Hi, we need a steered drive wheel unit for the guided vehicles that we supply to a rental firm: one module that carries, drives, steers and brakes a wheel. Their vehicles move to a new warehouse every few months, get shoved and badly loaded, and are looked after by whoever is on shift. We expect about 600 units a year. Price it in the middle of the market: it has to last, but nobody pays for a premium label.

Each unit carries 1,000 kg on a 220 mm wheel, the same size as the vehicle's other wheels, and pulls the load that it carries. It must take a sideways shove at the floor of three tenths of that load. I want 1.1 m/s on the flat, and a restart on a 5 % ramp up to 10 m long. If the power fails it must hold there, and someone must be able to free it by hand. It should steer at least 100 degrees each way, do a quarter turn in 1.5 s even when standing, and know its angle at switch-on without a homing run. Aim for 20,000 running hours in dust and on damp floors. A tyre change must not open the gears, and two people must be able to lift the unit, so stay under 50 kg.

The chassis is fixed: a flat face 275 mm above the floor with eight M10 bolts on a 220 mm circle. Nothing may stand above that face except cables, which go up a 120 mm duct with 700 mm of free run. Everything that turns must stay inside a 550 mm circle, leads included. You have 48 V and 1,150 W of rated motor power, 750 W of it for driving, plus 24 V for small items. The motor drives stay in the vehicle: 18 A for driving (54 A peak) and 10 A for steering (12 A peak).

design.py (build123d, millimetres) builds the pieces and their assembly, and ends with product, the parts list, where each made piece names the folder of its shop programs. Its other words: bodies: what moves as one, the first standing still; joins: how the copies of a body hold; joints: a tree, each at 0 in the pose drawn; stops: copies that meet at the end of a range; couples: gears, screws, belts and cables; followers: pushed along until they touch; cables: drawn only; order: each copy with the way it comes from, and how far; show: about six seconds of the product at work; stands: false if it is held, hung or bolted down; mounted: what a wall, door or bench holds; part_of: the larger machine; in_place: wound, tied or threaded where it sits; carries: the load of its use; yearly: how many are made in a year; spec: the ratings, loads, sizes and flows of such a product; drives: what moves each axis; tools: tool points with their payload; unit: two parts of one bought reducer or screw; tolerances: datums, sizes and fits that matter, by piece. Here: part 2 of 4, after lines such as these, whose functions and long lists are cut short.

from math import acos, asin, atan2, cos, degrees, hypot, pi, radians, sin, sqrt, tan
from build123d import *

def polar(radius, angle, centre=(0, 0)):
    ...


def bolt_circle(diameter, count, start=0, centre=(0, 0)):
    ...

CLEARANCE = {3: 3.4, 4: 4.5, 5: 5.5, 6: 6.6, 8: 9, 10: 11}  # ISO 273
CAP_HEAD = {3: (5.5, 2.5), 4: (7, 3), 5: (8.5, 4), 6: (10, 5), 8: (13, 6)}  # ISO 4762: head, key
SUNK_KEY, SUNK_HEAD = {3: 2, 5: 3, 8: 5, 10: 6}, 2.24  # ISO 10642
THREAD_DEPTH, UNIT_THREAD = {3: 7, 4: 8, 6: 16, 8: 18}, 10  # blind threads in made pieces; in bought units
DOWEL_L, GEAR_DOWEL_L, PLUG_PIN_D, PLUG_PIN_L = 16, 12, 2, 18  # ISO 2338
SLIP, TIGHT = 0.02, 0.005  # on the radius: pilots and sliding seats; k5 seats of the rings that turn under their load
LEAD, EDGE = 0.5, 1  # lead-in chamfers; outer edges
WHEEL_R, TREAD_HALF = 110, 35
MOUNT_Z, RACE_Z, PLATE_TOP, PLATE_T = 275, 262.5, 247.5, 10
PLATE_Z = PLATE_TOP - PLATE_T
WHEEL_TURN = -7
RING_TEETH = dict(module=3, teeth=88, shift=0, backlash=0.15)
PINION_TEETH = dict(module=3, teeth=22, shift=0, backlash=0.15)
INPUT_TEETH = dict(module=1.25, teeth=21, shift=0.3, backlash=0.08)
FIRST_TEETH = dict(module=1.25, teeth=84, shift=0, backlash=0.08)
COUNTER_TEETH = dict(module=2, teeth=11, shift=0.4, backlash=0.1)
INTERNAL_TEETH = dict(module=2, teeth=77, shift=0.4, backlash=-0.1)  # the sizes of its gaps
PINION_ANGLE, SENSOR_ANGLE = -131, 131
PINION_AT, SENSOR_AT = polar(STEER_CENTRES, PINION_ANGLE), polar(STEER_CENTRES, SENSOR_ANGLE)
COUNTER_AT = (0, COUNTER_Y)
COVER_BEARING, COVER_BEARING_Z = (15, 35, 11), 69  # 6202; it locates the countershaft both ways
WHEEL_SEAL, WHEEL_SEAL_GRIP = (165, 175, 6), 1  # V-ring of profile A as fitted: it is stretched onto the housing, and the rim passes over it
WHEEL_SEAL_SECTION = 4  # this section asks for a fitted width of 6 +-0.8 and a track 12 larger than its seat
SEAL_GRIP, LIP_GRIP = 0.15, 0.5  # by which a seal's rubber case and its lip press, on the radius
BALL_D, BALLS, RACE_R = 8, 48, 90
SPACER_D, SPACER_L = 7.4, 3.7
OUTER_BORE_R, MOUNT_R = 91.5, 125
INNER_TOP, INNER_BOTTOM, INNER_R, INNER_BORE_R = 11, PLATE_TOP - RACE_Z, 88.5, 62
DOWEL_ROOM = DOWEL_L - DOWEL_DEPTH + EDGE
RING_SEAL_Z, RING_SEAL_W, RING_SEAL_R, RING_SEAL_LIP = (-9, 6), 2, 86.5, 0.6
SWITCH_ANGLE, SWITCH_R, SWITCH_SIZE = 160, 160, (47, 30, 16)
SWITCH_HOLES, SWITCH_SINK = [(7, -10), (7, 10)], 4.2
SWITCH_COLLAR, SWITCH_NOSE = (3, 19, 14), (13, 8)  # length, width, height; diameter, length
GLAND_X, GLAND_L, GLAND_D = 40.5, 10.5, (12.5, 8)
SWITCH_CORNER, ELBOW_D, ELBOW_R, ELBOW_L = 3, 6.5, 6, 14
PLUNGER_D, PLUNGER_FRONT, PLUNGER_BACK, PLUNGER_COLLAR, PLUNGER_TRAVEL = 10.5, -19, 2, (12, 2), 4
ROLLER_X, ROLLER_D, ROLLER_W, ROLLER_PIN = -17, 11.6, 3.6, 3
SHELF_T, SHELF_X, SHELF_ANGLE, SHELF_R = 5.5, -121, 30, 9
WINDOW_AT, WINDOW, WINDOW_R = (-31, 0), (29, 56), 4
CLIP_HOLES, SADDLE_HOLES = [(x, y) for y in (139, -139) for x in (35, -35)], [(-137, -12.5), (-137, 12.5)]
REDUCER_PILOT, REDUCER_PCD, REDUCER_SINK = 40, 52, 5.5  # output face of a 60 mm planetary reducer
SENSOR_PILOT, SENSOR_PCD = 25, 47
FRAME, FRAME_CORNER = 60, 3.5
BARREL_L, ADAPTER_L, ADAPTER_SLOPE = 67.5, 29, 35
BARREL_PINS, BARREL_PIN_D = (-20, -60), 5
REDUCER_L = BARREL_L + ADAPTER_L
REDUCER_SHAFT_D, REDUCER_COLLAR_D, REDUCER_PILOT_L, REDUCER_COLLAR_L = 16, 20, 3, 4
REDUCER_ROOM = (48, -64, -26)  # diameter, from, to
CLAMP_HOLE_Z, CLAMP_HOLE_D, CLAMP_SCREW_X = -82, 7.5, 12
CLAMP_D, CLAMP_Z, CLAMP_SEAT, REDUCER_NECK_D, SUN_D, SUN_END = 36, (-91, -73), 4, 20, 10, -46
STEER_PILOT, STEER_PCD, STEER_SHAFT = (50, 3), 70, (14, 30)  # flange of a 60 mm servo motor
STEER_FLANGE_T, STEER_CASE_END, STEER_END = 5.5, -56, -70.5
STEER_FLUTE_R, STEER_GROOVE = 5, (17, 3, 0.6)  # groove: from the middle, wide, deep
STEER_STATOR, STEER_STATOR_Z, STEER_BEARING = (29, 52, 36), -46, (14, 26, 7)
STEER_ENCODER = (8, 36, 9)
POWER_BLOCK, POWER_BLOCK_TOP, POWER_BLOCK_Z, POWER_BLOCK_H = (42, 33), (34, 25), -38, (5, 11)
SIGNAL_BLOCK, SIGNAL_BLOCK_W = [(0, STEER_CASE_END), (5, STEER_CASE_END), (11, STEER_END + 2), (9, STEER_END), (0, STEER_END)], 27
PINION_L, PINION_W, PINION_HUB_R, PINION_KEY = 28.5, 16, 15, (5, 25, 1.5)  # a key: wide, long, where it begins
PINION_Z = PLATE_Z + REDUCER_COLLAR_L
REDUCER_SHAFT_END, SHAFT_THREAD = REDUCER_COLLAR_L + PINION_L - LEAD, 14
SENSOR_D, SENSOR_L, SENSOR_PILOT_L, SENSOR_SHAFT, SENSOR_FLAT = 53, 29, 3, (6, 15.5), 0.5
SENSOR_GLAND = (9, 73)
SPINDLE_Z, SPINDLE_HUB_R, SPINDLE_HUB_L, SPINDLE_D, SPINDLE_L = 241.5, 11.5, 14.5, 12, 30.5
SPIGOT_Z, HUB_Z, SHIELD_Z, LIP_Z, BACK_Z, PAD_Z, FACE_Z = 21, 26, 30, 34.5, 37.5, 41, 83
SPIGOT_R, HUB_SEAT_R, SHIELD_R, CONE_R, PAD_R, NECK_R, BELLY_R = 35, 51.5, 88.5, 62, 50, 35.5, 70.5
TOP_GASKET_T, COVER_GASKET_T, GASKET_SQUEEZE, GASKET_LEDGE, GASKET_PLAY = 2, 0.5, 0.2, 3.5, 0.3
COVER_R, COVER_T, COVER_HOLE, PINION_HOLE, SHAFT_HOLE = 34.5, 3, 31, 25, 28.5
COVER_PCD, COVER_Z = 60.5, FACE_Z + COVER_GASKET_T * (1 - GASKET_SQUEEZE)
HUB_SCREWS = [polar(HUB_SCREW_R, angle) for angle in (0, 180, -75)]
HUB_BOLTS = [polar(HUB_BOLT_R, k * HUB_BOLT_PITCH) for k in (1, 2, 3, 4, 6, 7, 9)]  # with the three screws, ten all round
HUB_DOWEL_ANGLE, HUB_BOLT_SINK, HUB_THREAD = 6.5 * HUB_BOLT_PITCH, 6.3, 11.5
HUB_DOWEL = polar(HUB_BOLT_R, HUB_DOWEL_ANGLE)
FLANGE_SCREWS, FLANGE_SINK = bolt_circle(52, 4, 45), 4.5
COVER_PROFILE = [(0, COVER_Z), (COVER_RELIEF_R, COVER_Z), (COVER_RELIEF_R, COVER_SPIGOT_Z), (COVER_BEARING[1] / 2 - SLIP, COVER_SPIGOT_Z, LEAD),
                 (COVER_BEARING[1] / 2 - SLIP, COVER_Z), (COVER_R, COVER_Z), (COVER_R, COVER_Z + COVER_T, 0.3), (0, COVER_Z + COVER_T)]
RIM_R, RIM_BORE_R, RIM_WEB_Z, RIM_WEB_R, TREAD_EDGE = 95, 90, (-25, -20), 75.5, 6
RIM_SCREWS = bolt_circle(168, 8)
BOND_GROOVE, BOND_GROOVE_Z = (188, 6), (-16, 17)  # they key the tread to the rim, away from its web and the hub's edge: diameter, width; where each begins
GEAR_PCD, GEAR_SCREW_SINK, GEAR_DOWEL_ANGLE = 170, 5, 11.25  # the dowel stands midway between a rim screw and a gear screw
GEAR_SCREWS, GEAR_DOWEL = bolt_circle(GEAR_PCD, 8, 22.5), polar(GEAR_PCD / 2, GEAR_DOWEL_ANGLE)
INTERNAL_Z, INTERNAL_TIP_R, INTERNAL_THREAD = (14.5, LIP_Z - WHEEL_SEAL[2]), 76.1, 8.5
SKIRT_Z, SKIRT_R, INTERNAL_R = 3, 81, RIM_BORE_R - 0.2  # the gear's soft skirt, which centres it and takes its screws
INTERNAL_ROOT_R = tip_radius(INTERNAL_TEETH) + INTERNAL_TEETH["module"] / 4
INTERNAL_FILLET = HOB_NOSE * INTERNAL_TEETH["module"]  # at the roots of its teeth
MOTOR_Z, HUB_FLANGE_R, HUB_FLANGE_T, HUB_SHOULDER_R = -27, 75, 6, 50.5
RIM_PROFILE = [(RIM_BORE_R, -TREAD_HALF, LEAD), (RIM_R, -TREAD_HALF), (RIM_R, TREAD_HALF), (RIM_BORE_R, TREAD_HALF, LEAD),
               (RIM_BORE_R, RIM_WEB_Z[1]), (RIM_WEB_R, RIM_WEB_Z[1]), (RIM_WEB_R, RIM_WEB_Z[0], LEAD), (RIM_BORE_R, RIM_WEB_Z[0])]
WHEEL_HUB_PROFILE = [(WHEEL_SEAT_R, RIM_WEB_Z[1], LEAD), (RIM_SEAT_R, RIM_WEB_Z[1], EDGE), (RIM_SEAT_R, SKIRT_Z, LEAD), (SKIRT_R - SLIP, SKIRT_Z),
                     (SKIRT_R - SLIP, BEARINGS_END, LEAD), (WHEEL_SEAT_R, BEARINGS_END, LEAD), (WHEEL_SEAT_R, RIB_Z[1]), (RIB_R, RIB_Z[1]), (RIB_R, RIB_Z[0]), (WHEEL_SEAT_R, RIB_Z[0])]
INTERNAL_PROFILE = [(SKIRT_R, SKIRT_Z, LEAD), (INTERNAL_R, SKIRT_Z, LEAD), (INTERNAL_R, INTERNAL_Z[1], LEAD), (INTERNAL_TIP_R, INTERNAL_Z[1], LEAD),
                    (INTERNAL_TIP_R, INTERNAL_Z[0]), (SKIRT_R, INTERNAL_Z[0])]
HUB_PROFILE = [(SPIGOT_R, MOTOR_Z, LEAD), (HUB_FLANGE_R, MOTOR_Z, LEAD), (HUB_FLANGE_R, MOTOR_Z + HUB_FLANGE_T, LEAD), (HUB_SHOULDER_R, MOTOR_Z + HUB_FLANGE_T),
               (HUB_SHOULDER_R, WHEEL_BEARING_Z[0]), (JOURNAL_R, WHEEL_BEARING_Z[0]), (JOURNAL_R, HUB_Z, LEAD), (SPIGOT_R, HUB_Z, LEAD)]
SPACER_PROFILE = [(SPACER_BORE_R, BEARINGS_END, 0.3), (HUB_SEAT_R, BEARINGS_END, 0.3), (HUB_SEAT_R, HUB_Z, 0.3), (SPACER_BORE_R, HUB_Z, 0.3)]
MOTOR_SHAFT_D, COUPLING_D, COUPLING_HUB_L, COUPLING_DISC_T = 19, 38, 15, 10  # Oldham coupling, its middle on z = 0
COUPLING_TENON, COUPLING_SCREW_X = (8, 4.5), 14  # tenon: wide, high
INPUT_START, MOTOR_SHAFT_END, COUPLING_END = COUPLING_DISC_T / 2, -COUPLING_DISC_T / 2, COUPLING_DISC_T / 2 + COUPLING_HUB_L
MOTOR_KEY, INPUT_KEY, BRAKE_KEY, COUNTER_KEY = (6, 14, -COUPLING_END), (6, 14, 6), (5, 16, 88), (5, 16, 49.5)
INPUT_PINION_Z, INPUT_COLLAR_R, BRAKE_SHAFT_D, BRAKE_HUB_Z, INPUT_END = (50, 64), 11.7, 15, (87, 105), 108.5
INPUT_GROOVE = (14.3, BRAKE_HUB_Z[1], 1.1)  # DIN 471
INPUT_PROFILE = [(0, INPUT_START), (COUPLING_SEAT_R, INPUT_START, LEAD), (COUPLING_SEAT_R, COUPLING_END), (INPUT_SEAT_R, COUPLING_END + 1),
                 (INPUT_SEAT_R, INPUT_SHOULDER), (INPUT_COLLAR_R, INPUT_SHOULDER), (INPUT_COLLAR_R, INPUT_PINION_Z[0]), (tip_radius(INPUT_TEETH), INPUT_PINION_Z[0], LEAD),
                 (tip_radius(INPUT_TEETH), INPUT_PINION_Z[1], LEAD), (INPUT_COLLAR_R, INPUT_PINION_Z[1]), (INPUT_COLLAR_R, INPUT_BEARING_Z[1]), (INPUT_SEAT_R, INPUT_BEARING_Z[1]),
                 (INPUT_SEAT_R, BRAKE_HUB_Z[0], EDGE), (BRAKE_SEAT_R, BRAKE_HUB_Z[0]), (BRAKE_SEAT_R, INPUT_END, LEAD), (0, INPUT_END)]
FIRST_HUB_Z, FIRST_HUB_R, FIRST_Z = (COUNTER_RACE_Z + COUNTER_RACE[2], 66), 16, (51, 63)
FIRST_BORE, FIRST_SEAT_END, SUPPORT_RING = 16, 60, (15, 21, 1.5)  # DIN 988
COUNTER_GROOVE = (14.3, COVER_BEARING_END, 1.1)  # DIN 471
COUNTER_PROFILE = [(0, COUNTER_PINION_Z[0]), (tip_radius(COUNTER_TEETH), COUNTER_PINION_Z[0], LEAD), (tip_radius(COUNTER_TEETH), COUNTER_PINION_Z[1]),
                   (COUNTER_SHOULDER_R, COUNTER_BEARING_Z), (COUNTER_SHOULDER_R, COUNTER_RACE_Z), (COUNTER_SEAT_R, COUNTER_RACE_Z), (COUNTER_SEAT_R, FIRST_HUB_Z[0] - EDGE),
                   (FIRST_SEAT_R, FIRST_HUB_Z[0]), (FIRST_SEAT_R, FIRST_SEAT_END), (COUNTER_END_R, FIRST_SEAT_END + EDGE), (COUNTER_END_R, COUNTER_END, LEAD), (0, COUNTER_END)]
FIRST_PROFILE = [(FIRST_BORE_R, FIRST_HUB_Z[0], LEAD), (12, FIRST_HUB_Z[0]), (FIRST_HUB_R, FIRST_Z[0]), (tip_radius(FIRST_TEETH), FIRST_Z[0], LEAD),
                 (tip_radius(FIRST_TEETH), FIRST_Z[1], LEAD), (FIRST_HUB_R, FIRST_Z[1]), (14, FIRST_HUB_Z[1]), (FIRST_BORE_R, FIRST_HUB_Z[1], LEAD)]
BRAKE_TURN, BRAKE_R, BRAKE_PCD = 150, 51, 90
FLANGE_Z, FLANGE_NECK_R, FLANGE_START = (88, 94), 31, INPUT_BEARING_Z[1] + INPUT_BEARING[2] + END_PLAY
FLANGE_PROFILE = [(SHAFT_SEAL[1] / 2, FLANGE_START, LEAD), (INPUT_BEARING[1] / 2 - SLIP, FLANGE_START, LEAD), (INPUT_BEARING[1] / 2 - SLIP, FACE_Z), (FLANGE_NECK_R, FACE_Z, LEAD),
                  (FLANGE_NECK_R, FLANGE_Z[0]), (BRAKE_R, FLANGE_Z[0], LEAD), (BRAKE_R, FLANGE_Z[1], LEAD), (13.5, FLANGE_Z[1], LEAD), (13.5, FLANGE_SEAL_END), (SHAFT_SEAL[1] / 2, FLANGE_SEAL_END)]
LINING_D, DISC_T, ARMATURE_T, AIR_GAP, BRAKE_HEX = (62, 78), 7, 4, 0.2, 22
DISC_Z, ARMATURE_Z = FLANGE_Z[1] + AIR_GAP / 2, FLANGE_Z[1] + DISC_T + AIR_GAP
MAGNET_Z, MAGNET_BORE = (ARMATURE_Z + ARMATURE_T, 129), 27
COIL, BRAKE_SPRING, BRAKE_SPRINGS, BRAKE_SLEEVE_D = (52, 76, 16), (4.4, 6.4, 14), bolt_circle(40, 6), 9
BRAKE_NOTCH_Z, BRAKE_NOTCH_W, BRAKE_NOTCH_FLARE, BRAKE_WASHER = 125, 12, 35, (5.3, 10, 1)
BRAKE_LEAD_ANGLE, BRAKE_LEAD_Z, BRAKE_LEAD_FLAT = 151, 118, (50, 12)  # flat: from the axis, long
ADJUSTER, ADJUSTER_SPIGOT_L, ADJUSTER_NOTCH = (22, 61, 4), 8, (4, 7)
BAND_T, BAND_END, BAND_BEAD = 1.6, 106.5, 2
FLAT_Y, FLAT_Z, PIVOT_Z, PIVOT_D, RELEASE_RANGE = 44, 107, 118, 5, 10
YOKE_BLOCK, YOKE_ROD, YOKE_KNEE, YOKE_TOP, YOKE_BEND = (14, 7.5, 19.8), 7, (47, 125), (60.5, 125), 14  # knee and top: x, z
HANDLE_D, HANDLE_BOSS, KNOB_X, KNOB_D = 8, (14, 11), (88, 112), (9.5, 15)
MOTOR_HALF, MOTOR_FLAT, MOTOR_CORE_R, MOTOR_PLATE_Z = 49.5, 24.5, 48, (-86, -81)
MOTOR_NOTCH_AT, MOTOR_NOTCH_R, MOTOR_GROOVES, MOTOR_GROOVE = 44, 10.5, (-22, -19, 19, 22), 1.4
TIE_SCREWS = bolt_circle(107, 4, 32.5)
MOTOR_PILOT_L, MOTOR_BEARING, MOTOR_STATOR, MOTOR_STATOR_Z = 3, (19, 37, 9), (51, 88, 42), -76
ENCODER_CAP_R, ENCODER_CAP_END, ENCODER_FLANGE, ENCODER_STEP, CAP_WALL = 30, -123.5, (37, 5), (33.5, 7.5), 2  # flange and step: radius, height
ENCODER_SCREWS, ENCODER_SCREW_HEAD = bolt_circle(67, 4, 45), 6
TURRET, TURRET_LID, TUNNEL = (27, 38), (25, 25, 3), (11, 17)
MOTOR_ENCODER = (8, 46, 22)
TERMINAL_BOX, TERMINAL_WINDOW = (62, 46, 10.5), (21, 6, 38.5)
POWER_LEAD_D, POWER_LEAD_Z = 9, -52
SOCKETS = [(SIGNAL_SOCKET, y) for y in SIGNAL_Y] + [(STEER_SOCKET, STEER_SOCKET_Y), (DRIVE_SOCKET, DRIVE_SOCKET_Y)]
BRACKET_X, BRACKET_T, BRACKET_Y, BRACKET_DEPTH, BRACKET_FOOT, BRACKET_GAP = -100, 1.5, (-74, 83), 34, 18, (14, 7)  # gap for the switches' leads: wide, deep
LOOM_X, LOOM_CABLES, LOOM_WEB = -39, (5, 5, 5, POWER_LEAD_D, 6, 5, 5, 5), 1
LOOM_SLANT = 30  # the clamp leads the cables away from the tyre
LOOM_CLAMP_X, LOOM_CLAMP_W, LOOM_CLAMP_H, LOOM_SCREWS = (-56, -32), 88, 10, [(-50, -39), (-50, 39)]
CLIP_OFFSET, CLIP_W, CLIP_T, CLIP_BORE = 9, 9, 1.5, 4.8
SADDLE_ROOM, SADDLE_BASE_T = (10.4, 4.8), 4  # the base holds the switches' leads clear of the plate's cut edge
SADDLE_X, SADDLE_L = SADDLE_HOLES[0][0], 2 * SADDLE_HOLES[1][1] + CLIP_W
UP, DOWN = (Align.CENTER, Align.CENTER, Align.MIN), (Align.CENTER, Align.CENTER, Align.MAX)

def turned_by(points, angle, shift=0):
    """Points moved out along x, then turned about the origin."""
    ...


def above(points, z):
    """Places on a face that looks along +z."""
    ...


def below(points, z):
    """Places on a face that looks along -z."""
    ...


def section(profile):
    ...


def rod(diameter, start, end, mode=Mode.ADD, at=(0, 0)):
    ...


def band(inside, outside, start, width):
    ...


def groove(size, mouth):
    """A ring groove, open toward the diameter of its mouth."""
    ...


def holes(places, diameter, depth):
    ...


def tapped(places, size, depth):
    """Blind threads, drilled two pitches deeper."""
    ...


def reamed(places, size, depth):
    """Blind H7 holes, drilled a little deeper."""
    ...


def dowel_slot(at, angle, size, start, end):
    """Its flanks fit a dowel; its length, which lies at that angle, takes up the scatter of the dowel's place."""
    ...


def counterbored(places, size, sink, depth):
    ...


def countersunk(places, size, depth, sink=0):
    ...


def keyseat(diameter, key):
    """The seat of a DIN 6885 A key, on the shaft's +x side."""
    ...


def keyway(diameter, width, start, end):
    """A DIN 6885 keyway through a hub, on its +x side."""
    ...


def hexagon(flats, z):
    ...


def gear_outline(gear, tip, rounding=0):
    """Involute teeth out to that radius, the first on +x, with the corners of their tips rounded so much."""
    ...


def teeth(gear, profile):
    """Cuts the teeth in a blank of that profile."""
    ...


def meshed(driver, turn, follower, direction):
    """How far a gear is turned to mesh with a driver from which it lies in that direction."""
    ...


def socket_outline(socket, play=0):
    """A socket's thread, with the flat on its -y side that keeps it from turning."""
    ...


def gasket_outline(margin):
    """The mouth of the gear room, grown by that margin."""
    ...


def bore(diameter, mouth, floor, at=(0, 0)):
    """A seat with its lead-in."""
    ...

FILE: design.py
def make_top_gasket():
    """It closes the gear room under the plate, and lies in a recess, where it carries no load."""
    with BuildPart() as gasket:
        extrude(gasket_outline(GASKET_LEDGE - GASKET_PLAY), TOP_GASKET_T)
    return gasket.part


def make_bearing_cover():
    with BuildPart() as cover:
        revolve(section(COVER_PROFILE), Axis.Z)
        countersunk(above(bolt_circle(COVER_PCD, 6, 30), COVER_Z + COVER_T), 3, COVER_T)
    return cover.part


def make_cover_gasket():
    with BuildPart() as gasket:
        rod(2 * COVER_R, 0, COVER_GASKET_T)
        rod(COVER_BEARING[1] + 2 * LEAD, 0, COVER_GASKET_T, Mode.SUBTRACT)
        holes(above(bolt_circle(COVER_PCD, 6, 30), COVER_GASKET_T), CLEARANCE[3], COVER_GASKET_T)
    return gasket.part


def make_hollow_hub():
    """The fixed axle: it carries the wheel's bearings outside, and the motor on its flange."""
    with BuildPart() as hub:
        revolve(section(HUB_PROFILE), Axis.Z)
        holes(below(TIE_SCREWS, MOTOR_Z), 5, HUB_FLANGE_T)
        counterbored(below(HUB_BOLTS, MOTOR_Z), 6, HUB_BOLT_SINK, HUB_Z - MOTOR_Z)
        tapped(above(HUB_SCREWS, HUB_Z), 6, HUB_THREAD)
        dowel_slot(HUB_DOWEL, HUB_DOWEL_ANGLE, 6, HUB_Z - DOWEL_ROOM, HUB_Z)
    return hub.part


def make_bearing_spacer():
    """Ground to suit its bearings, so that the hub's bolts preload them by 0.05, back to back across their rib."""
    with BuildPart() as spacer:
        revolve(section(SPACER_PROFILE), Axis.Z)
    return spacer.part


def make_wheel_hub():
    with BuildPart() as hub:
        revolve(section(WHEEL_HUB_PROFILE), Axis.Z)
        tapped(below(RIM_SCREWS, RIM_WEB_Z[1]), 6, THREAD_DEPTH[6])
        counterbored(below(GEAR_SCREWS, RIM_WEB_Z[1]), 4, GEAR_SCREW_SINK, SKIRT_Z - RIM_WEB_Z[1])
        reamed(above([GEAR_DOWEL], SKIRT_Z), 4, GEAR_DOWEL_L / 2)
    return hub.part


def internal_gaps():
    """The gaps between the internal gear's teeth, rounded at their roots."""
    return gear_outline(INTERNAL_TEETH, INTERNAL_ROOT_R, INTERNAL_FILLET)


def make_internal_gear():
    """Its skirt centres it, and one dowel in a radial slot clocks it. Its hardened and ground end face is the track of the wheel seal's lip."""
    with BuildPart() as gear:
        revolve(section(INTERNAL_PROFILE), Axis.Z)
        extrude(internal_gaps(), TREAD_HALF, dir=(0, 0, 1), mode=Mode.SUBTRACT)
        tapped(below(GEAR_SCREWS, SKIRT_Z), 4, INTERNAL_THREAD)
        dowel_slot(GEAR_DOWEL, GEAR_DOWEL_ANGLE, 4, SKIRT_Z, SKIRT_Z + GEAR_DOWEL_L / 2 + EDGE)
    return gear.part


def make_rim():
    with BuildPart() as rim:
        revolve(section(RIM_PROFILE), Axis.Z)
        for z in BOND_GROOVE_Z:
            groove((BOND_GROOVE[0], z, BOND_GROOVE[1]), 2 * WHEEL_R)
        holes(below(RIM_SCREWS, RIM_WEB_Z[0]), CLEARANCE[6], RIM_WEB_Z[1] - RIM_WEB_Z[0])
    return rim.part


def make_tread():
    with BuildPart() as tread:
        rod(2 * WHEEL_R, -TREAD_HALF, TREAD_HALF)
        fillet(tread.edges().filter_by(GeomType.CIRCLE), TREAD_EDGE)
        rod(2 * RIM_R, -TREAD_HALF, TREAD_HALF, Mode.SUBTRACT)
        for z in BOND_GROOVE_Z:
            revolve(band(BOND_GROOVE[0], 2 * RIM_R, z, BOND_GROOVE[1]), Axis.Z)
    return tread.part


def make_input_shaft():
    with BuildPart() as shaft:
        revolve(section(INPUT_PROFILE), Axis.Z)
        groove(INPUT_GROOVE, BRAKE_SHAFT_D)
        keyseat(MOTOR_SHAFT_D, INPUT_KEY)
        keyseat(BRAKE_SHAFT_D, BRAKE_KEY)
        teeth(INPUT_TEETH, INPUT_PROFILE)
    return shaft.part


def make_countershaft():
    """Its key passes through the needle bearing, and is in the gear's keyway before the press fit begins."""
    with BuildPart() as shaft:
        revolve(section(COUNTER_PROFILE), Axis.Z)
        groove(COUNTER_GROOVE, COVER_BEARING[1])
        keyseat(FIRST_BORE, COUNTER_KEY)
        teeth(COUNTER_TEETH, COUNTER_PROFILE)
    return shaft.part


def make_first_gear():
    with BuildPart() as gear:
        revolve(section(FIRST_PROFILE), Axis.Z)
        keyway(FIRST_BORE, COUNTER_KEY[0], *FIRST_HUB_Z)
        teeth(FIRST_TEETH, FIRST_PROFILE)
    return gear.part


def make_brake_flange():
    """The brake's friction face; it also keeps the input shaft's outer bearing and holds its seal."""
    with BuildPart() as flange:
        revolve(section(FLANGE_PROFILE), Axis.Z)
        counterbored(above(FLANGE_SCREWS, FLANGE_Z[1]), 4, FLANGE_SINK, FLANGE_Z[1] - FACE_Z)
        holes(above(bolt_circle(BRAKE_PCD, 3, BRAKE_TURN), FLANGE_Z[1]), 5, FLANGE_Z[1] - FLANGE_Z[0])
    return flange.part


# ---------------------------------------------------------------- Standard parts


def shank(size, length):
    return [(0, -length), (size / 2, -length, min(0.1 * size, 0.6))]


def make_cap_screw(size, length, height=None, key=None):
    """ISO 4762, or DIN 7984 with its lower head and smaller key."""
    head, height, key = CAP_HEAD[size][0], height or size, key or CAP_HEAD[size][1]
    with BuildPart() as screw:
        revolve(section(shank(size, length) + [(size / 2, 0), (head / 2, 0), (head / 2, height, 0.08 * size), (0, height)]), Axis.Z)
        extrude(hexagon(key, height), -0.55 * height, mode=Mode.SUBTRACT)
    return screw.part


def make_sunk_screw(size, length):
    head = size * SUNK_HEAD / 2
    with BuildPart() as screw:
        revolve(section(shank(size, length) + [(size / 2, size / 2 - head), (head, 0), (0, 0)]), Axis.Z)
        extrude(hexagon(SUNK_KEY[size], 0), -0.44 * size, mode=Mode.SUBTRACT)
    return screw.part


def make_set_screw(size, length):
    with BuildPart() as screw:
        revolve(section(shank(size, length) + [(size / 2, 0), (0, 0)]), Axis.Z)
        extrude(hexagon(size / 2, 0), -size / 2, mode=Mode.SUBTRACT)
    return screw.part


def make_dowel(size, length):
    with BuildPart() as dowel:
        rod(size, 0, length)
        chamfer(dowel.edges().filter_by(GeomType.CIRCLE), size / 10)
    return dowel.part


def make_key(key):
    with BuildPart() as bar:
        with BuildSketch(Plane.YZ):
            with Locations((0, key[1] / 2)):
                SlotOverall(key[1], key[0], rotation=90)
        extrude(amount=key[0])
    return bar.part


def make_ring(inside, outside, width):
    with BuildPart() as ring:
        revolve(band(inside, outside, 0, width), Axis.Z)
    return ring.part


def make_inner_race(bearing):
    inside, outside, width = bearing
    land = (inside + 0.32 * (outside - inside)) / 2
    with BuildPart() as race:
        revolve(section([(inside / 2, 0, 0.3), (land, 0), (land, width), (inside / 2, width, 0.3)]), Axis.Z)
    return race.part


def make_outer_race(bearing, seals=0):
    """With the balls and seals; the seals lie below its faces up to that diameter."""
    inside, outside, width = bearing
    land = (inside + 0.32 * (outside - inside)) / 2 + 0.3
    with BuildPart() as race:
        revolve(section([(land, 0), (outside / 2, 0, 0.3), (outside / 2, width, 0.3), (land, width)]), Axis.Z)
        if seals:
            holes(above([(0, 0)], width) + below([(0, 0)], 0), seals, LEAD)
    return race.part


def make_lip_seal(seal):
    """Its hollow side, toward +z, faces the grease."""
    lip, case, width = seal[0] / 2 - LIP_GRIP, seal[1] / 2 + SEAL_GRIP, seal[2]
    with BuildPart() as ring:
        revolve(section([(lip + 1, 0), (case, 0, 0.3), (case, width, 0.3), (case - 1.2, width), (case - 1.2, 1.2), (lip + 2, 1.2),
                         (lip + 1.2, width - 0.5), (lip, width - 0.5), (lip, width - 1.5)]), Axis.Z)
    return ring.part


def make_v_ring():
    """Stretched on its seat; its lip presses on the face z = 0."""
    seat, lip, width = WHEEL_SEAL[0] / 2, WHEEL_SEAL[1] / 2, WHEEL_SEAL[2]
    with BuildPart() as ring:
        revolve(section([(seat - WHEEL_SEAL_GRIP, width), (seat - WHEEL_SEAL_GRIP, 1.3), (seat + 1, 1.2), (lip - 0.4, -0.3), (lip, 0.5),
                         (seat + 1.8, 2.1), (seat + WHEEL_SEAL_SECTION, 2.8), (seat + WHEEL_SEAL_SECTION, width)]), Axis.Z)
    return ring.part


def make_grease_nipple():
    with BuildPart() as nipple:
        revolve(section(shank(6, 5.5) + [(3, 0), (3, 3), (2.3, 4.5), (2.3, 5.5), (3.25, 6.8), (3.25, 8), (2, 10), (0, 10)]), Axis.Z)
        extrude(hexagon(7, 0), 3)
        rod(1.5, -5.5, 8, Mode.SUBTRACT)
    return nipple.part


def make_coupling_hub():
    """A slit, keyed clamp hub, with its tenon below z = 0."""
    width, height = COUPLING_TENON
    with BuildPart() as hub:
        with BuildSketch():
            Circle(COUPLING_D / 2)
            Rectangle(width, COUPLING_D, mode=Mode.INTERSECT)
        extrude(amount=-height)
        rod(COUPLING_D, 0, COUPLING_HUB_L)
        bore(MOTOR_SHAFT_D, COUPLING_HUB_L, -height)
        keyway(MOTOR_SHAFT_D, MOTOR_KEY[0], 0, COUPLING_HUB_L)
        Box(COUPLING_D, 1.5, COUPLING_HUB_L, align=(Align.MAX, Align.CENTER, Align.MIN), mode=Mode.SUBTRACT)
        mouth = [Location((-COUPLING_SCREW_X, COUPLING_D / 2, COUPLING_HUB_L / 2), (-90, 0, 0))]
        holes(mouth, 4, COUPLING_D)
        counterbored(mouth, 4, COUPLING_D / 2 - CLAMP_SEAT, COUPLING_D / 2)
    return hub.part


def make_coupling_disc():
    width, height = COUPLING_TENON
    with BuildPart() as disc:
        Cylinder(COUPLING_D / 2, COUPLING_DISC_T)
        Cylinder(MOTOR_SHAFT_D / 2 + LEAD, COUPLING_DISC_T, mode=Mode.SUBTRACT)
        with Locations(Pos(Z=COUPLING_DISC_T / 2), Location((0, 0, -COUPLING_DISC_T / 2), (180, 0, 90))):
            Box(width, COUPLING_D, height + 0.2, align=DOWN, mode=Mode.SUBTRACT)
    return disc.part


def make_ring_seal():
    lip = OUTER_BORE_R + LIP_GRIP
    with BuildPart() as seal:
        revolve(section([(RING_SEAL_R, 0), (INNER_R, 0), (lip, RING_SEAL_W - RING_SEAL_LIP), (lip, RING_SEAL_W), (RING_SEAL_R, RING_SEAL_W)]), Axis.Z)
    return seal.part

def make_circlip(size):
    """DIN 471, 1 mm thick, as it sits in that groove."""
    radius = size[0] / 2
    with BuildPart() as clip:
        with BuildSketch():
            with Locations((0.4, 0)):
                Circle(radius + 1.8)
            with Locations((-radius - 1.6, 2.2), (-radius - 1.6, -2.2)):
                Circle(1.7)
                Circle(0.85, mode=Mode.SUBTRACT)
            Circle(radius, mode=Mode.SUBTRACT)
            Rectangle(2 * radius, 1.4, align=(Align.MAX, Align.CENTER), mode=Mode.SUBTRACT)
        extrude(amount=1)
    return clip.part


def make_ball():
    with BuildPart() as ball:
        Sphere(BALL_D / 2)
    return ball.part


def make_ball_spacer():
    with BuildPart() as spacer:
        Cylinder(SPACER_D / 2, SPACER_L)
        chamfer(spacer.edges().filter_by(GeomType.CIRCLE), EDGE)
    return spacer.part


def make_cable_clip():
    """A P-clip under the plate, its cable along x."""
    with BuildPart() as clip:
        with BuildSketch(Plane.YZ):
            with Locations((CLIP_W / 2, 0)):
                Rectangle(CLIP_OFFSET + CLIP_W / 2, CLIP_T, align=Align.MAX)
            with Locations((-CLIP_OFFSET, -CLIP_T - CLIP_BORE / 2)):
                Circle(CLIP_BORE / 2 + CLIP_T)
                Circle(CLIP_BORE / 2, mode=Mode.SUBTRACT)
        extrude(amount=CLIP_W / 2, both=True)
        holes(above([(0, 0)], 0), CLEARANCE[4], CLIP_T)
    return clip.part


def make_cable_saddle():
    with BuildPart() as saddle:
        Box(CLIP_W, SADDLE_L, CLIP_T, align=DOWN)
        Box(CLIP_W, SADDLE_ROOM[0] + 2 * CLIP_T, SADDLE_ROOM[1] + CLIP_T, align=DOWN)
        fillet(saddle.edges().filter_by(Axis.X).group_by(Axis.Z)[0], CLIP_T)
        Box(CLIP_W, *SADDLE_ROOM, align=DOWN, mode=Mode.SUBTRACT)
        holes(above([(0, y) for _, y in SADDLE_HOLES], 0), CLEARANCE[4], CLIP_T)
    return saddle.part


def make_saddle_base():
    with BuildPart() as base:
        Box(CLIP_W, SADDLE_L, SADDLE_BASE_T, align=DOWN)
        fillet(base.edges().filter_by(Axis.Y).group_by(Axis.Z)[0], EDGE)
        holes(above([(0, y) for _, y in SADDLE_HOLES], 0), CLEARANCE[4], SADDLE_BASE_T)
    return base.part


def make_socket(socket):
    """A screw-locking, keyed panel socket, moulded onto its lead; z outward from the bracket's back."""
    (back_d, back_l), mouth = socket["back"], 0.7 * socket["thread"]
    with BuildPart() as body:
        revolve(section([(0, -back_l), (back_d / 2, -back_l, back_d / 6), (back_d / 2, 0), (0, 0)]), Axis.Z)
        extrude(socket_outline(socket), socket["front"])
        with BuildSketch(Plane.XY.offset(socket["front"])):
            Circle(mouth / 2)
            with Locations((0, mouth / 2)):
                Circle(mouth / 10, mode=Mode.SUBTRACT)
            with PolarLocations(mouth / 4, 4, 45):
                Circle(mouth / 14, mode=Mode.SUBTRACT)
        extrude(amount=-socket["front"] / 2, mode=Mode.SUBTRACT)
    return body.part


def make_socket_nut(socket):
    with BuildPart() as nut:
        extrude(hexagon(socket["flats"], 0), socket["nut"])
        rod(socket["thread"], 0, socket["nut"], Mode.SUBTRACT)
    return nut.part


def make_loom_clamp():
    """A split frame under the plate's window, whose slanted inserts grip each of the vehicle's cables."""
    edge = -(sum(LOOM_CABLES) + LOOM_WEB * (len(LOOM_CABLES) - 1)) / 2
    with BuildPart() as clamp:
        with BuildSketch():
            with Locations((sum(LOOM_CLAMP_X) / 2 - LOOM_X, 0)):
                RectangleRounded(LOOM_CLAMP_X[1] - LOOM_CLAMP_X[0], LOOM_CLAMP_W, WINDOW_R)
        extrude(amount=-LOOM_CLAMP_H)
        for diameter in LOOM_CABLES:
            with Locations((0, edge + diameter / 2)):
                Cylinder(diameter / 2, 4 * LOOM_CLAMP_H, rotation=(0, LOOM_SLANT, 0), mode=Mode.SUBTRACT)
            edge += diameter + LOOM_WEB
        holes(above(turned_by(LOOM_SCREWS, 0, -LOOM_X), 0), CLEARANCE[4], LOOM_CLAMP_H)
    return clamp.part


# ---------------------------------------------------------------- Bought units


def screw_heads(places, diameter):
    """The pan heads of a unit's own screws."""
    with BuildPart() as head:
        Cylinder(diameter / 2, diameter / 2, align=UP)
        fillet(head.edges().sort_by(Axis.Z)[-1], diameter / 4)
        extrude(hexagon(0.35 * diameter, diameter / 2), -diameter / 4, mode=Mode.SUBTRACT)
    with Locations(*places):
        add(head.part)


def motor_grooves():
    with BuildSketch() as grooves:
        with PolarLocations(MOTOR_HALF, 4):
            with Locations([(0, y) for y in MOTOR_GROOVES]):
                Rectangle(2 * MOTOR_GROOVE, MOTOR_GROOVE)
    return grooves.sketch


def make_drive_motor_case():
    grooves, front = motor_grooves(), MOTOR_Z + MOTOR_PILOT_L
    with BuildPart() as case:
        with BuildSketch(Plane.XY.offset(MOTOR_Z)):
            Circle(MOTOR_CORE_R)
            for turn in (0, 90):
                RectangleRounded(2 * MOTOR_HALF, 2 * MOTOR_FLAT, EDGE, rotation=turn)
            add(grooves, mode=Mode.SUBTRACT)
        extrude(amount=MOTOR_PLATE_Z[1] - MOTOR_Z)
        rod(2 * (SPIGOT_R - SLIP), MOTOR_Z, front)
        rod(MOTOR_STATOR[1], MOTOR_PLATE_Z[1], front - MOTOR_BEARING[2], Mode.SUBTRACT)
        rod(MOTOR_BEARING[1], MOTOR_PLATE_Z[1], front, Mode.SUBTRACT)
    return case.part


def make_drive_motor_end():
    grooves, back = motor_grooves(), MOTOR_PLATE_Z[0]
    with BuildPart() as end:
        with BuildSketch(Plane.XY.offset(back)):
            Rectangle(2 * MOTOR_HALF, 2 * MOTOR_HALF)
            with GridLocations(2 * MOTOR_NOTCH_AT, 2 * MOTOR_NOTCH_AT, 2, 2):
                Circle(MOTOR_NOTCH_R, mode=Mode.SUBTRACT)
            add(grooves, mode=Mode.SUBTRACT)
            Rectangle(TERMINAL_BOX[0], MOTOR_HALF, align=(Align.CENTER, Align.MIN))
        extrude(amount=MOTOR_PLATE_Z[1] - back)
        rod(MOTOR_ENCODER[1], back, back + MOTOR_BEARING[2])
        rod(MOTOR_BEARING[1], back, back + MOTOR_BEARING[2], Mode.SUBTRACT)
        holes(below(TIE_SCREWS, back), CLEARANCE[5], MOTOR_BEARING[2])
        with Locations((0, TERMINAL_WINDOW[2], back)):
            Box(*TERMINAL_WINDOW[:2], 2 * CAP_WALL, align=UP, mode=Mode.SUBTRACT)
    return end.part


def make_terminal_box():
    with BuildPart() as box:
        with BuildSketch():
            Trapezoid(TERMINAL_BOX[0], TERMINAL_BOX[2], 80, align=(Align.CENTER, Align.MIN))
        extrude(amount=TERMINAL_BOX[1])
        chamfer(box.faces().sort_by(Axis.Y)[-1].edges(), LEAD)
        with Locations((0, 0, TERMINAL_BOX[1] / 2)):
            Box(TERMINAL_BOX[0] - 4 * CAP_WALL, 2 * (TERMINAL_BOX[2] - CAP_WALL), TERMINAL_BOX[1] - 2 * CAP_WALL, mode=Mode.SUBTRACT)
        holes([Location((TERMINAL_BOX[0] / 2, TERMINAL_BOX[2] / 2, POWER_LEAD_Z - MOTOR_PLATE_Z[0]), (0, 90, 0))], POWER_LEAD_D, 3 * CAP_WALL)
    return box.part


def make_encoder_cap():
    foot, (flange_r, flange_t), (step_r, step_t) = MOTOR_PLATE_Z[0], ENCODER_FLANGE, ENCODER_STEP
    with BuildPart() as cap:
        with BuildSketch(Plane.XY.offset(foot)):
            Circle(ENCODER_CAP_R)
            Rectangle(*TURRET, align=(Align.CENTER, Align.MIN))
        extrude(amount=ENCODER_CAP_END - foot)
        fillet(cap.faces().sort_by(Axis.Z)[0].edges(), EDGE)
        revolve(section([(0, foot), (flange_r, foot), (flange_r, foot - flange_t, EDGE), (0, foot - flange_t)]), Axis.Z)
        revolve(section([(0, foot), (step_r, foot), (step_r, foot - step_t, LEAD), (0, foot - step_t)]), Axis.Z)
        holes(below(ENCODER_SCREWS, foot - step_t), ENCODER_SCREW_HEAD + LEAD, step_t - flange_t)
        rod(2 * (ENCODER_CAP_R - CAP_WALL), ENCODER_CAP_END + CAP_WALL, foot, Mode.SUBTRACT)
    return cap.part


def make_encoder_screw():
    with BuildPart() as screw:
        screw_heads([Location()], ENCODER_SCREW_HEAD)
    return screw.part


def make_encoder_outlet():
    """The lid on the encoder cap, whose tunnel grips the feedback cable."""
    width, length, thick = TURRET_LID
    with BuildPart() as lid:
        with BuildSketch(Plane.XZ):
            RectangleRounded(width, length, CAP_WALL, align=(Align.CENTER, Align.MIN))
        extrude(amount=-thick)
        rod(TUNNEL[0], 0, TUNNEL[1], at=(0, thick + LEAD))
        split(bisect_by=Plane.XZ, keep=Keep.BOTTOM)
        rod(CLIP_BORE, 0, TUNNEL[1] - CAP_WALL, Mode.SUBTRACT, (0, thick + LEAD))
        holes([Location((side * (width / 2 - thick), thick, z), (-90, 0, 0)) for side in (1, -1) for z in (thick, length - thick)], thick, EDGE)
    return lid.part


def make_stator(size, slots=12):
    """Laminations and windings in one, slotted toward the rotor."""
    inside, outside, length = size
    with BuildPart() as stator:
        with BuildSketch():
            Circle(outside / 2)
            Circle(inside / 2, mode=Mode.SUBTRACT)
            with PolarLocations(inside / 2, slots):
                Rectangle((outside - inside) / 1.5, 1.5, mode=Mode.SUBTRACT)
        extrude(amount=length)
    return stator.part


def make_drive_rotor():
    with BuildPart() as rotor:
        rod(MOTOR_SHAFT_D - 2 * SLIP, MOTOR_PLATE_Z[0] + LEAD, MOTOR_SHAFT_END)
        chamfer(rotor.edges().sort_by(Axis.Z)[-1], LEAD)
        rod(MOTOR_SHAFT_D + 4, MOTOR_PLATE_Z[0] + MOTOR_BEARING[2], MOTOR_Z + MOTOR_PILOT_L - MOTOR_BEARING[2] - 0.1)
        rod(MOTOR_STATOR[0] - 1, MOTOR_STATOR_Z, MOTOR_STATOR_Z + MOTOR_STATOR[2])
        rod(MOTOR_ENCODER[0] - 0.1, MOTOR_PLATE_Z[0] - MOTOR_ENCODER[2] + 2, MOTOR_Z)
        keyseat(MOTOR_SHAFT_D, MOTOR_KEY)
    return rotor.part


def frame_square(z, fluted=False):
    """The section of the 60 mm frame; the motor's body is fluted for its flange screws."""
    with BuildSketch(Plane.XY.offset(z)) as square:
        chamfer(Rectangle(FRAME, FRAME).vertices(), FRAME_CORNER)
        if fluted:
            with PolarLocations(STEER_PCD / 2 + STEER_FLUTE_R, 4, 45):
                SlotCenterToCenter(2 * STEER_FLUTE_R, 2 * STEER_FLUTE_R, mode=Mode.SUBTRACT)
                Rectangle(2.2 * STEER_FLUTE_R, FRAME / 2, mode=Mode.SUBTRACT)
            fillet([corner for corner in square.vertices() if max(abs(corner.X), abs(corner.Y)) > FRAME / 2 - SLIP], EDGE)
    return square.sketch


def make_steer_motor_case():
    offset, width, depth = STEER_GROOVE
    with BuildPart() as case:
        extrude(frame_square(0, fluted=True), STEER_CASE_END)
        with Locations((0, 0, STEER_CASE_END + STEER_FLANGE_T)):
            with GridLocations(2 * offset, FRAME, 2, 2):
                Box(width, 2 * depth, -STEER_CASE_END, align=UP, mode=Mode.SUBTRACT)
        extrude(frame_square(0), -STEER_FLANGE_T)
        with PolarLocations(FRAME / 2, 4):
            with Locations((0, -offset)):
                Box(width, width, width, align=DOWN, mode=Mode.SUBTRACT)
            with Locations((0, -offset - STEER_FLUTE_R, STEER_CASE_END)):
                Box(2 * width, 2 * STEER_FLUTE_R, width, align=UP, mode=Mode.SUBTRACT)
        rod(STEER_PILOT[0] - 2 * SLIP, 0, STEER_PILOT[1])
        holes(above(bolt_circle(STEER_PCD, 4, 45), 0), CLEARANCE[4], STEER_FLANGE_T)
        rod(STEER_STATOR[1], STEER_CASE_END, -STEER_FLANGE_T, Mode.SUBTRACT)
        rod(STEER_BEARING[1], STEER_CASE_END, STEER_PILOT[1], Mode.SUBTRACT)
    return case.part


def make_steer_motor_end():
    with BuildPart() as end:
        extrude(frame_square(STEER_END, fluted=True), STEER_CASE_END - STEER_END)
        chamfer(end.faces().sort_by(Axis.Z)[-1].edges(), 0.3)
        rod(STEER_STATOR[1], STEER_CASE_END, STEER_CASE_END + STEER_BEARING[2])
        rod(STEER_BEARING[1], STEER_CASE_END, STEER_CASE_END + STEER_BEARING[2], Mode.SUBTRACT)
        rod(STEER_STATOR[1] - 3 * CAP_WALL, STEER_END + CAP_WALL, STEER_CASE_END, Mode.SUBTRACT)
        screw_heads(below(bolt_circle(STEER_PCD - 6, 2, 35) + bolt_circle(STEER_PCD - 6, 2, 125), STEER_END), 6)
    return end.part


def make_power_outlet():
    """The steering motor's lead cover, z outward from the motor's side and y upward."""
    with BuildPart() as cover:
        for size, z in ((POWER_BLOCK, 0), (POWER_BLOCK, POWER_BLOCK_H[0]), (POWER_BLOCK_TOP, POWER_BLOCK_H[1])):
            with BuildSketch(Plane.XY.offset(z)):
                Rectangle(*size)
        loft(ruled=True)
        screws = [(side * POWER_BLOCK_TOP[0] / 2, 0) for side in (1, -1)]
        holes(above(screws, POWER_BLOCK_H[1]), 7, POWER_BLOCK_H[1] - POWER_BLOCK_H[0] - EDGE)
        screw_heads(above(screws, POWER_BLOCK_H[0] + EDGE), 5)
        holes([Location((0, POWER_BLOCK[1] / 2, POWER_BLOCK_H[0]), (-90, 0, 0))], 6.5, POWER_BLOCK[1] / 2)
    return cover.part


def make_signal_outlet():
    """The wedge from which the steering motor's feedback cable leaves."""
    with BuildPart() as wedge:
        with BuildSketch(Plane.XZ):
            Polygon([(-x, z) for x, z in SIGNAL_BLOCK], align=None)
        extrude(amount=SIGNAL_BLOCK_W / 2, both=True)
        slope = wedge.faces().filter_by(lambda f: f.normal_at().X < 0 < f.normal_at().Z).sort_by(SortBy.AREA)[-1]
        face = Plane(slope.center(), x_dir=(0, 1, 0), z_dir=slope.normal_at()).location
        screw_heads([face * Pos(side * SIGNAL_BLOCK_W / 3, 0) for side in (1, -1)], 5.5)
        holes([face], 6, 5)
    return wedge.part


def make_steer_rotor():
    with BuildPart() as rotor:
        rod(STEER_SHAFT[0] - 2 * SLIP, STEER_CASE_END + LEAD, STEER_SHAFT[1])
        chamfer(rotor.edges().sort_by(Axis.Z)[-1], LEAD)
        rod(STEER_SHAFT[0] + 3, STEER_CASE_END + STEER_BEARING[2], STEER_PILOT[1] - STEER_BEARING[2] - 0.1)
        rod(STEER_STATOR[0] - 1, STEER_STATOR_Z, STEER_STATOR_Z + STEER_STATOR[2])
        rod(STEER_ENCODER[0] - 0.1, STEER_CASE_END - STEER_ENCODER[2] + 1, 0)
    return rotor.part


def make_reducer_barrel():
    with BuildPart() as barrel:
        revolve(section([(0, -BARREL_L), (FRAME / 2 - 0.1, -BARREL_L), (FRAME / 2 - 0.1, 0, LEAD), (REDUCER_PILOT / 2 - SLIP, 0),
                         (REDUCER_PILOT / 2 - SLIP, REDUCER_PILOT_L, LEAD), (0, REDUCER_PILOT_L)]), Axis.Z)
        rod(REDUCER_COLLAR_D + 0.1, -BARREL_L, REDUCER_PILOT_L, Mode.SUBTRACT)
        rod(*REDUCER_ROOM, Mode.SUBTRACT)
        rod(REDUCER_NECK_D + 0.1, -BARREL_L, REDUCER_ROOM[1], Mode.SUBTRACT)
        holes(above(bolt_circle(REDUCER_PCD, 4), 0), 5, UNIT_THREAD)
        set_screws = [Rot(Z=turn) * Location((FRAME / 2, 0, z), (0, 90, 0)) for turn in range(0, 360, 90) for z in BARREL_PINS]
        holes(set_screws, BARREL_PIN_D, LEAD)
        holes(set_screws, BARREL_PIN_D / 2, CAP_WALL)
    return barrel.part


def make_reducer_adapter():
    with BuildPart() as adapter:
        extrude(frame_square(-REDUCER_L), ADAPTER_L)
        with Locations((0, 0, -BARREL_L)):
            Cone(FRAME / 2 + ADAPTER_L / tan(radians(ADAPTER_SLOPE)), FRAME / 2 - 0.1, ADAPTER_L, align=DOWN, mode=Mode.INTERSECT)
        rod(STEER_PILOT[0], -REDUCER_L, STEER_PILOT[1] + LEAD - REDUCER_L, Mode.SUBTRACT)
        rod(CLAMP_D + 14, -REDUCER_L, -BARREL_L, Mode.SUBTRACT)
        holes(below(bolt_circle(STEER_PCD, 4, 45), -REDUCER_L), 4, UNIT_THREAD)
        holes([Location((-CLAMP_SCREW_X, FRAME / 2, CLAMP_HOLE_Z), (-90, 0, 0))], CLAMP_HOLE_D, FRAME / 2)
    return adapter.part


def make_reducer_input():
    """The slit clamp for the motor's shaft, with the first sun."""
    with BuildPart() as clamp:
        rod(CLAMP_D, *CLAMP_Z)
        rod(REDUCER_NECK_D + 4, CLAMP_Z[1], -BARREL_L - 0.1)
        rod(REDUCER_NECK_D, CLAMP_Z[1], REDUCER_ROOM[1] + 3)
        rod(REDUCER_NECK_D + 4, REDUCER_ROOM[1] + 0.1, REDUCER_ROOM[1] + 3)
        rod(SUN_D, REDUCER_ROOM[1], SUN_END)
        rod(STEER_SHAFT[0], CLAMP_Z[0], STEER_SHAFT[1] + LEAD - REDUCER_L, Mode.SUBTRACT)
        with Locations((0, 0, CLAMP_Z[0])):
            Box(CLAMP_D, 1.5, CLAMP_Z[1] - CLAMP_Z[0], align=(Align.MAX, Align.CENTER, Align.MIN), mode=Mode.SUBTRACT)
        mouth = [Location((-CLAMP_SCREW_X, CLAMP_D / 2, CLAMP_HOLE_Z), (-90, 0, 0))]
        holes(mouth, 4, CLAMP_D)
        counterbored(mouth, 4, CLAMP_D / 2 - CLAMP_SEAT, CLAMP_D / 2)
    return clamp.part


def make_reducer_output():
    """The planet carriers and the keyed output shaft."""
    with BuildPart() as shaft:
        rod(REDUCER_SHAFT_D - 2 * TIGHT, 0, REDUCER_SHAFT_END)
        chamfer(shaft.edges().sort_by(Axis.Z)[-1], LEAD)
        rod(REDUCER_COLLAR_D, SUN_END, REDUCER_COLLAR_L)
        rod(REDUCER_ROOM[0] - 2, REDUCER_ROOM[1] + 3.2, REDUCER_ROOM[2] - 0.1)
        rod(SUN_D + 1, REDUCER_ROOM[1], SUN_END + LEAD, Mode.SUBTRACT)
        keyseat(REDUCER_SHAFT_D, (*PINION_KEY[:2], REDUCER_COLLAR_L + PINION_KEY[2]))
        holes(above([(0, 0)], REDUCER_SHAFT_END), 5, SHAFT_THREAD)
    return shaft.part


def make_angle_sensor():
    with BuildPart() as sensor:
        rod(SENSOR_D, -SENSOR_L, 0)
        rod(SENSOR_PILOT - 2 * SLIP, 0, SENSOR_PILOT_L)
        rod(SENSOR_GLAND[0], -SENSOR_GLAND[1], 0)
        rod(SENSOR_SHAFT[0] + 0.1, -SENSOR_L / 2, SENSOR_PILOT_L, Mode.SUBTRACT)
        rod(SENSOR_PILOT + 1, -SENSOR_L / 2 - 2.1, -SENSOR_L / 2 + 0.1, Mode.SUBTRACT)
        holes(above(bolt_circle(SENSOR_PCD, 2), 0), 3, UNIT_THREAD)
    return sensor.part


def make_sensor_shaft():
    """With its code disc, and a flat for the set screw."""
    with BuildPart() as shaft:
        rod(SENSOR_SHAFT[0] - SLIP, -SENSOR_L / 2, SENSOR_SHAFT[1])
        rod(SENSOR_PILOT, -SENSOR_L / 2 - 2, -SENSOR_L / 2)
        with Locations((SENSOR_SHAFT[0] - SENSOR_FLAT, 0, 2 * SENSOR_PILOT_L)):
            Box(SENSOR_SHAFT[0], SENSOR_SHAFT[0], SENSOR_SHAFT[1], align=UP, mode=Mode.SUBTRACT)
    return shaft.part


def along_x(diameter, start, end, z, mode=Mode.ADD):
    with Locations(((start + end) / 2, 0, z)):
        Cylinder(diameter / 2, end - start, rotation=(0, 90, 0), mode=mode)


def make_switch(mirrored=False):
    """The lead leaves toward +y, or toward -y on the mirrored one."""
    _, width, height = SWITCH_SIZE
    with BuildPart() as switch:
        Box(*SWITCH_SIZE, align=(Align.MIN, Align.CENTER, Align.MIN))
        chamfer(switch.edges().filter_by(Axis.Z).group_by(Axis.X)[0], SWITCH_CORNER)
        chamfer(switch.edges().filter_by(Plane.XY), 0.4)
        with Locations((0, 0, height / 2)):
            Box(*SWITCH_COLLAR, align=(Align.MAX, Align.CENTER, Align.CENTER))
        along_x(SWITCH_NOSE[0], -SWITCH_NOSE[1], 0, height / 2)
        with Locations(Location((GLAND_X, width / 2 - LEAD, height / 2), (-90, 0, 0))):
            Cone(GLAND_D[0] / 2, GLAND_D[1] / 2, GLAND_L + LEAD, align=UP)
        along_x(PLUNGER_D + 0.1, -SWITCH_NOSE[1], PLUNGER_BACK, height / 2, Mode.SUBTRACT)
        along_x(PLUNGER_COLLAR[0] + 0.1, PLUNGER_BACK - PLUNGER_COLLAR[1], PLUNGER_BACK + PLUNGER_TRAVEL, height / 2, Mode.SUBTRACT)
        holes(above(SWITCH_HOLES, height), CLEARANCE[4], height)
        holes(above(SWITCH_HOLES, height), CAP_HEAD[4][0] + 0.4, SWITCH_SINK)
        if mirrored:
            mirror(about=Plane.XZ, mode=Mode.REPLACE)
    return switch.part


def make_switch_elbow():
    """The moulded bend of a switch's lead: it leaves the gland along y and ends along x."""
    with BuildPart() as elbow:
        with BuildLine() as path:
            bend = RadiusArc((0, 0), (ELBOW_R, ELBOW_R), ELBOW_R)
            Line(bend @ 1, (ELBOW_L, ELBOW_R))
        with BuildSketch(Plane.XZ):
            Circle(ELBOW_D / 2)
        sweep(path=path.wire())
    return elbow.part


def make_plunger():
    with BuildPart() as plunger:
        along_x(PLUNGER_D, PLUNGER_FRONT, PLUNGER_BACK, 0)
        along_x(PLUNGER_COLLAR[0], PLUNGER_BACK - PLUNGER_COLLAR[1], PLUNGER_BACK, 0)
        with Locations((ROLLER_X, 0, 0)):
            Box(ROLLER_D + 1, ROLLER_D, ROLLER_W + 0.4, mode=Mode.SUBTRACT)
            Cylinder(ROLLER_PIN / 2, PLUNGER_D, mode=Mode.SUBTRACT)
    return plunger.part


def make_roller():
    with BuildPart() as roller:
        Cylinder(ROLLER_D / 2, ROLLER_W)
        Cylinder(ROLLER_PIN / 2, PLUNGER_D - 1)
    return roller.part


def make_brake_magnet():
    back, front = MAGNET_Z
    root = polar(BRAKE_NOTCH_W / 2, 90 + BRAKE_NOTCH_FLARE)
    mouth = polar(BRAKE_NOTCH_W, BRAKE_NOTCH_FLARE, root)
    with BuildPart() as magnet:
        revolve(section([(MAGNET_BORE / 2, back), (BRAKE_R, back), (BRAKE_R, front, EDGE), (MAGNET_BORE / 2, front)]), Axis.Z)
        revolve(band(*COIL[:2], back, COIL[2] + LEAD), Axis.Z, mode=Mode.SUBTRACT)
        holes(below(BRAKE_SPRINGS, back), BRAKE_SPRING[1] + 0.6, BRAKE_SPRING[2])
        holes(below(bolt_circle(BRAKE_PCD, 3), back), CLEARANCE[5], front - back)
        with BuildSketch(Plane.XY.offset(BRAKE_NOTCH_Z)):
            with PolarLocations(BRAKE_PCD / 2, 3):
                Circle(BRAKE_NOTCH_W / 2)
                Polygon((0, 0), (root[0], -root[1]), (mouth[0], -mouth[1]), mouth, root, align=None)
        extrude(amount=front - BRAKE_NOTCH_Z, mode=Mode.SUBTRACT)
        with Locations(Rot(Z=BRAKE_LEAD_ANGLE) * Location((BRAKE_LEAD_FLAT[0], 0, BRAKE_LEAD_Z), (0, 90, 0))):
            Box(BRAKE_LEAD_FLAT[1], BRAKE_R, BRAKE_R, align=UP, mode=Mode.SUBTRACT)
            Cylinder(CLIP_BORE / 2, BRAKE_R - COIL[1] / 2, align=DOWN, mode=Mode.SUBTRACT)
        with Locations([(0, side * BRAKE_R, FLAT_Z) for side in (1, -1)]):
            Box(2 * BRAKE_R, 2 * (BRAKE_R - FLAT_Y), front - FLAT_Z, align=UP, mode=Mode.SUBTRACT)
        holes([Location((0, side * FLAT_Y, PIVOT_Z), (-90 * side, 0, 0)) for side in (1, -1)], PIVOT_D + 0.1, PIVOT_D)
    return magnet.part


def make_brake_armature():
    with BuildPart() as armature:
        revolve(band(MAGNET_BORE, 2 * (BRAKE_R - LEAD), ARMATURE_Z, ARMATURE_T), Axis.Z)
        holes(below(bolt_circle(BRAKE_PCD, 3), ARMATURE_Z), BRAKE_SLEEVE_D + 0.2, ARMATURE_T)
    return armature.part


def make_brake_disc():
    with BuildPart() as disc:
        rod(LINING_D[1], DISC_Z, DISC_Z + DISC_T)
        holes(above([(0, 0)], DISC_Z + DISC_T) + below([(0, 0)], DISC_Z), LINING_D[0], EDGE)
        extrude(hexagon(BRAKE_HEX, DISC_Z), DISC_T, mode=Mode.SUBTRACT)
    return disc.part


def make_brake_hub():
    with BuildPart() as hub:
        extrude(hexagon(BRAKE_HEX, BRAKE_HUB_Z[0]), BRAKE_HUB_Z[1] - BRAKE_HUB_Z[0])
        bore(BRAKE_SHAFT_D, *BRAKE_HUB_Z)
        keyway(BRAKE_SHAFT_D, BRAKE_KEY[0], *BRAKE_HUB_Z)
    return hub.part


def make_brake_adjuster():
    inside, outside, thick = ADJUSTER
    with BuildPart() as ring:
        revolve(section([(inside / 2 + EDGE, -ADJUSTER_SPIGOT_L), (MAGNET_BORE / 2, -ADJUSTER_SPIGOT_L), (MAGNET_BORE / 2, 0), (outside / 2, 0),
                         (outside / 2, thick, LEAD), (inside / 2, thick, EDGE), (inside / 2, -EDGE), (inside / 2 + EDGE, -EDGE)]), Axis.Z)
        with PolarLocations(outside / 2, 4, -20):
            Box(*ADJUSTER_NOTCH, thick, align=UP, mode=Mode.SUBTRACT)
    return ring.part


def make_brake_band():
    """The rubber dust band over the air gap, with a bead at its edge."""
    with BuildPart() as cover:
        revolve(section([(BRAKE_R, FLANGE_Z[0]), (BRAKE_R + BAND_T, FLANGE_Z[0], LEAD), (BRAKE_R + BAND_T, BAND_END, LEAD), (BRAKE_R, BAND_END)]), Axis.Z)
        groove((2 * BRAKE_R + BAND_T, BAND_END - BAND_BEAD - EDGE, EDGE), 4 * BRAKE_R)
    return cover.part


def make_release_yoke():
    leg = FLAT_Y + 0.2 + YOKE_BLOCK[1] / 2
    half = [(0, leg, PIVOT_Z), (YOKE_KNEE[0], leg, YOKE_KNEE[1]), (YOKE_TOP[0], 2, YOKE_TOP[1])]
    with BuildPart() as yoke:
        with BuildLine() as path:
            FilletPolyline(half, radius=YOKE_BEND)
        with BuildSketch(Plane(half[0], z_dir=Vector(half[1]) - Vector(half[0]))):
            Circle(YOKE_ROD / 2)
        sweep(path=path.wire())
        with Locations((0, leg, PIVOT_Z)):
            Box(*YOKE_BLOCK)
            Cylinder(PIVOT_D / 2, YOKE_BLOCK[1] / 2 + PIVOT_D - LEAD, rotation=(90, 0, 0), align=UP)
        screw_heads([Location((0, leg + YOKE_BLOCK[1] / 2, PIVOT_Z), (-90, 0, 0))], 7)
        mirror(about=Plane.XZ)
        along_x(HANDLE_BOSS[0], YOKE_TOP[0] - HANDLE_BOSS[1] / 2, YOKE_TOP[0] + HANDLE_BOSS[1] / 2, YOKE_TOP[1])
        along_x(HANDLE_D, YOKE_TOP[0], sum(KNOB_X) / 2, YOKE_TOP[1])
    return yoke.part


def make_release_knob():
    length = KNOB_X[1] - KNOB_X[0]
    with BuildPart() as knob:
        Cone(KNOB_D[0] / 2, KNOB_D[1] / 2, length, align=UP)
        fillet(knob.edges().sort_by(Axis.Z)[-1], CAP_WALL)
        rod(HANDLE_D, 0, length / 2, Mode.SUBTRACT)
    return knob.part


# ---------------------------------------------------------------- Places

AXLE = Plane((0, 0, WHEEL_R), x_dir=(0, 1, 0), z_dir=(1, 0, 0)).location
COUNTER_TURN = 90 - (90 - WHEEL_TURN) * INTERNAL_TEETH["teeth"] / COUNTER_TEETH["teeth"]
WHEEL, BRAKE, COVER = AXLE * Rot(Z=WHEEL_TURN), AXLE * Rot(Z=BRAKE_TURN), AXLE * Pos(*COUNTER_AT)
COUNTER, INPUT = COVER * Rot(Z=COUNTER_TURN), AXLE * Rot(Z=meshed(FIRST_TEETH, COUNTER_TURN, INPUT_TEETH, 270))
ROTOR = INPUT * Rot(Z=90)
COUPLING_HUBS = [INPUT * Pos(Z=INPUT_START), ROTOR * Location((0, 0, MOTOR_SHAFT_END), (180, 0, 0))]
RACE, PLATE = Pos(Z=RACE_Z), Pos(Z=PLATE_Z)
SOCKET_PLACES = [PLATE * Plane((BRACKET_X + BRACKET_T, y, -socket["depth"]), x_dir=(0, -1, 0), z_dir=(-1, 0, 0)).location for socket, y in SOCKETS]
REDUCER, SENSOR = Pos(*PINION_AT, PLATE_Z), Pos(*SENSOR_AT, PLATE_Z)
STEER_MOTOR = REDUCER * Pos(Z=-REDUCER_L)
PINION = Pos(*PINION_AT, PINION_Z) * Rot(Z=meshed(RING_TEETH, 0, PINION_TEETH, PINION_ANGLE))
SPINDLE = Pos(*SENSOR_AT, SPINDLE_Z) * Rot(Z=meshed(RING_TEETH, 0, PINION_TEETH, SENSOR_ANGLE))
SWITCHES = [Rot(Z=side * SWITCH_ANGLE) * Pos(SWITCH_R, 0, PLATE_Z + SHELF_T) for side in (1, -1)]
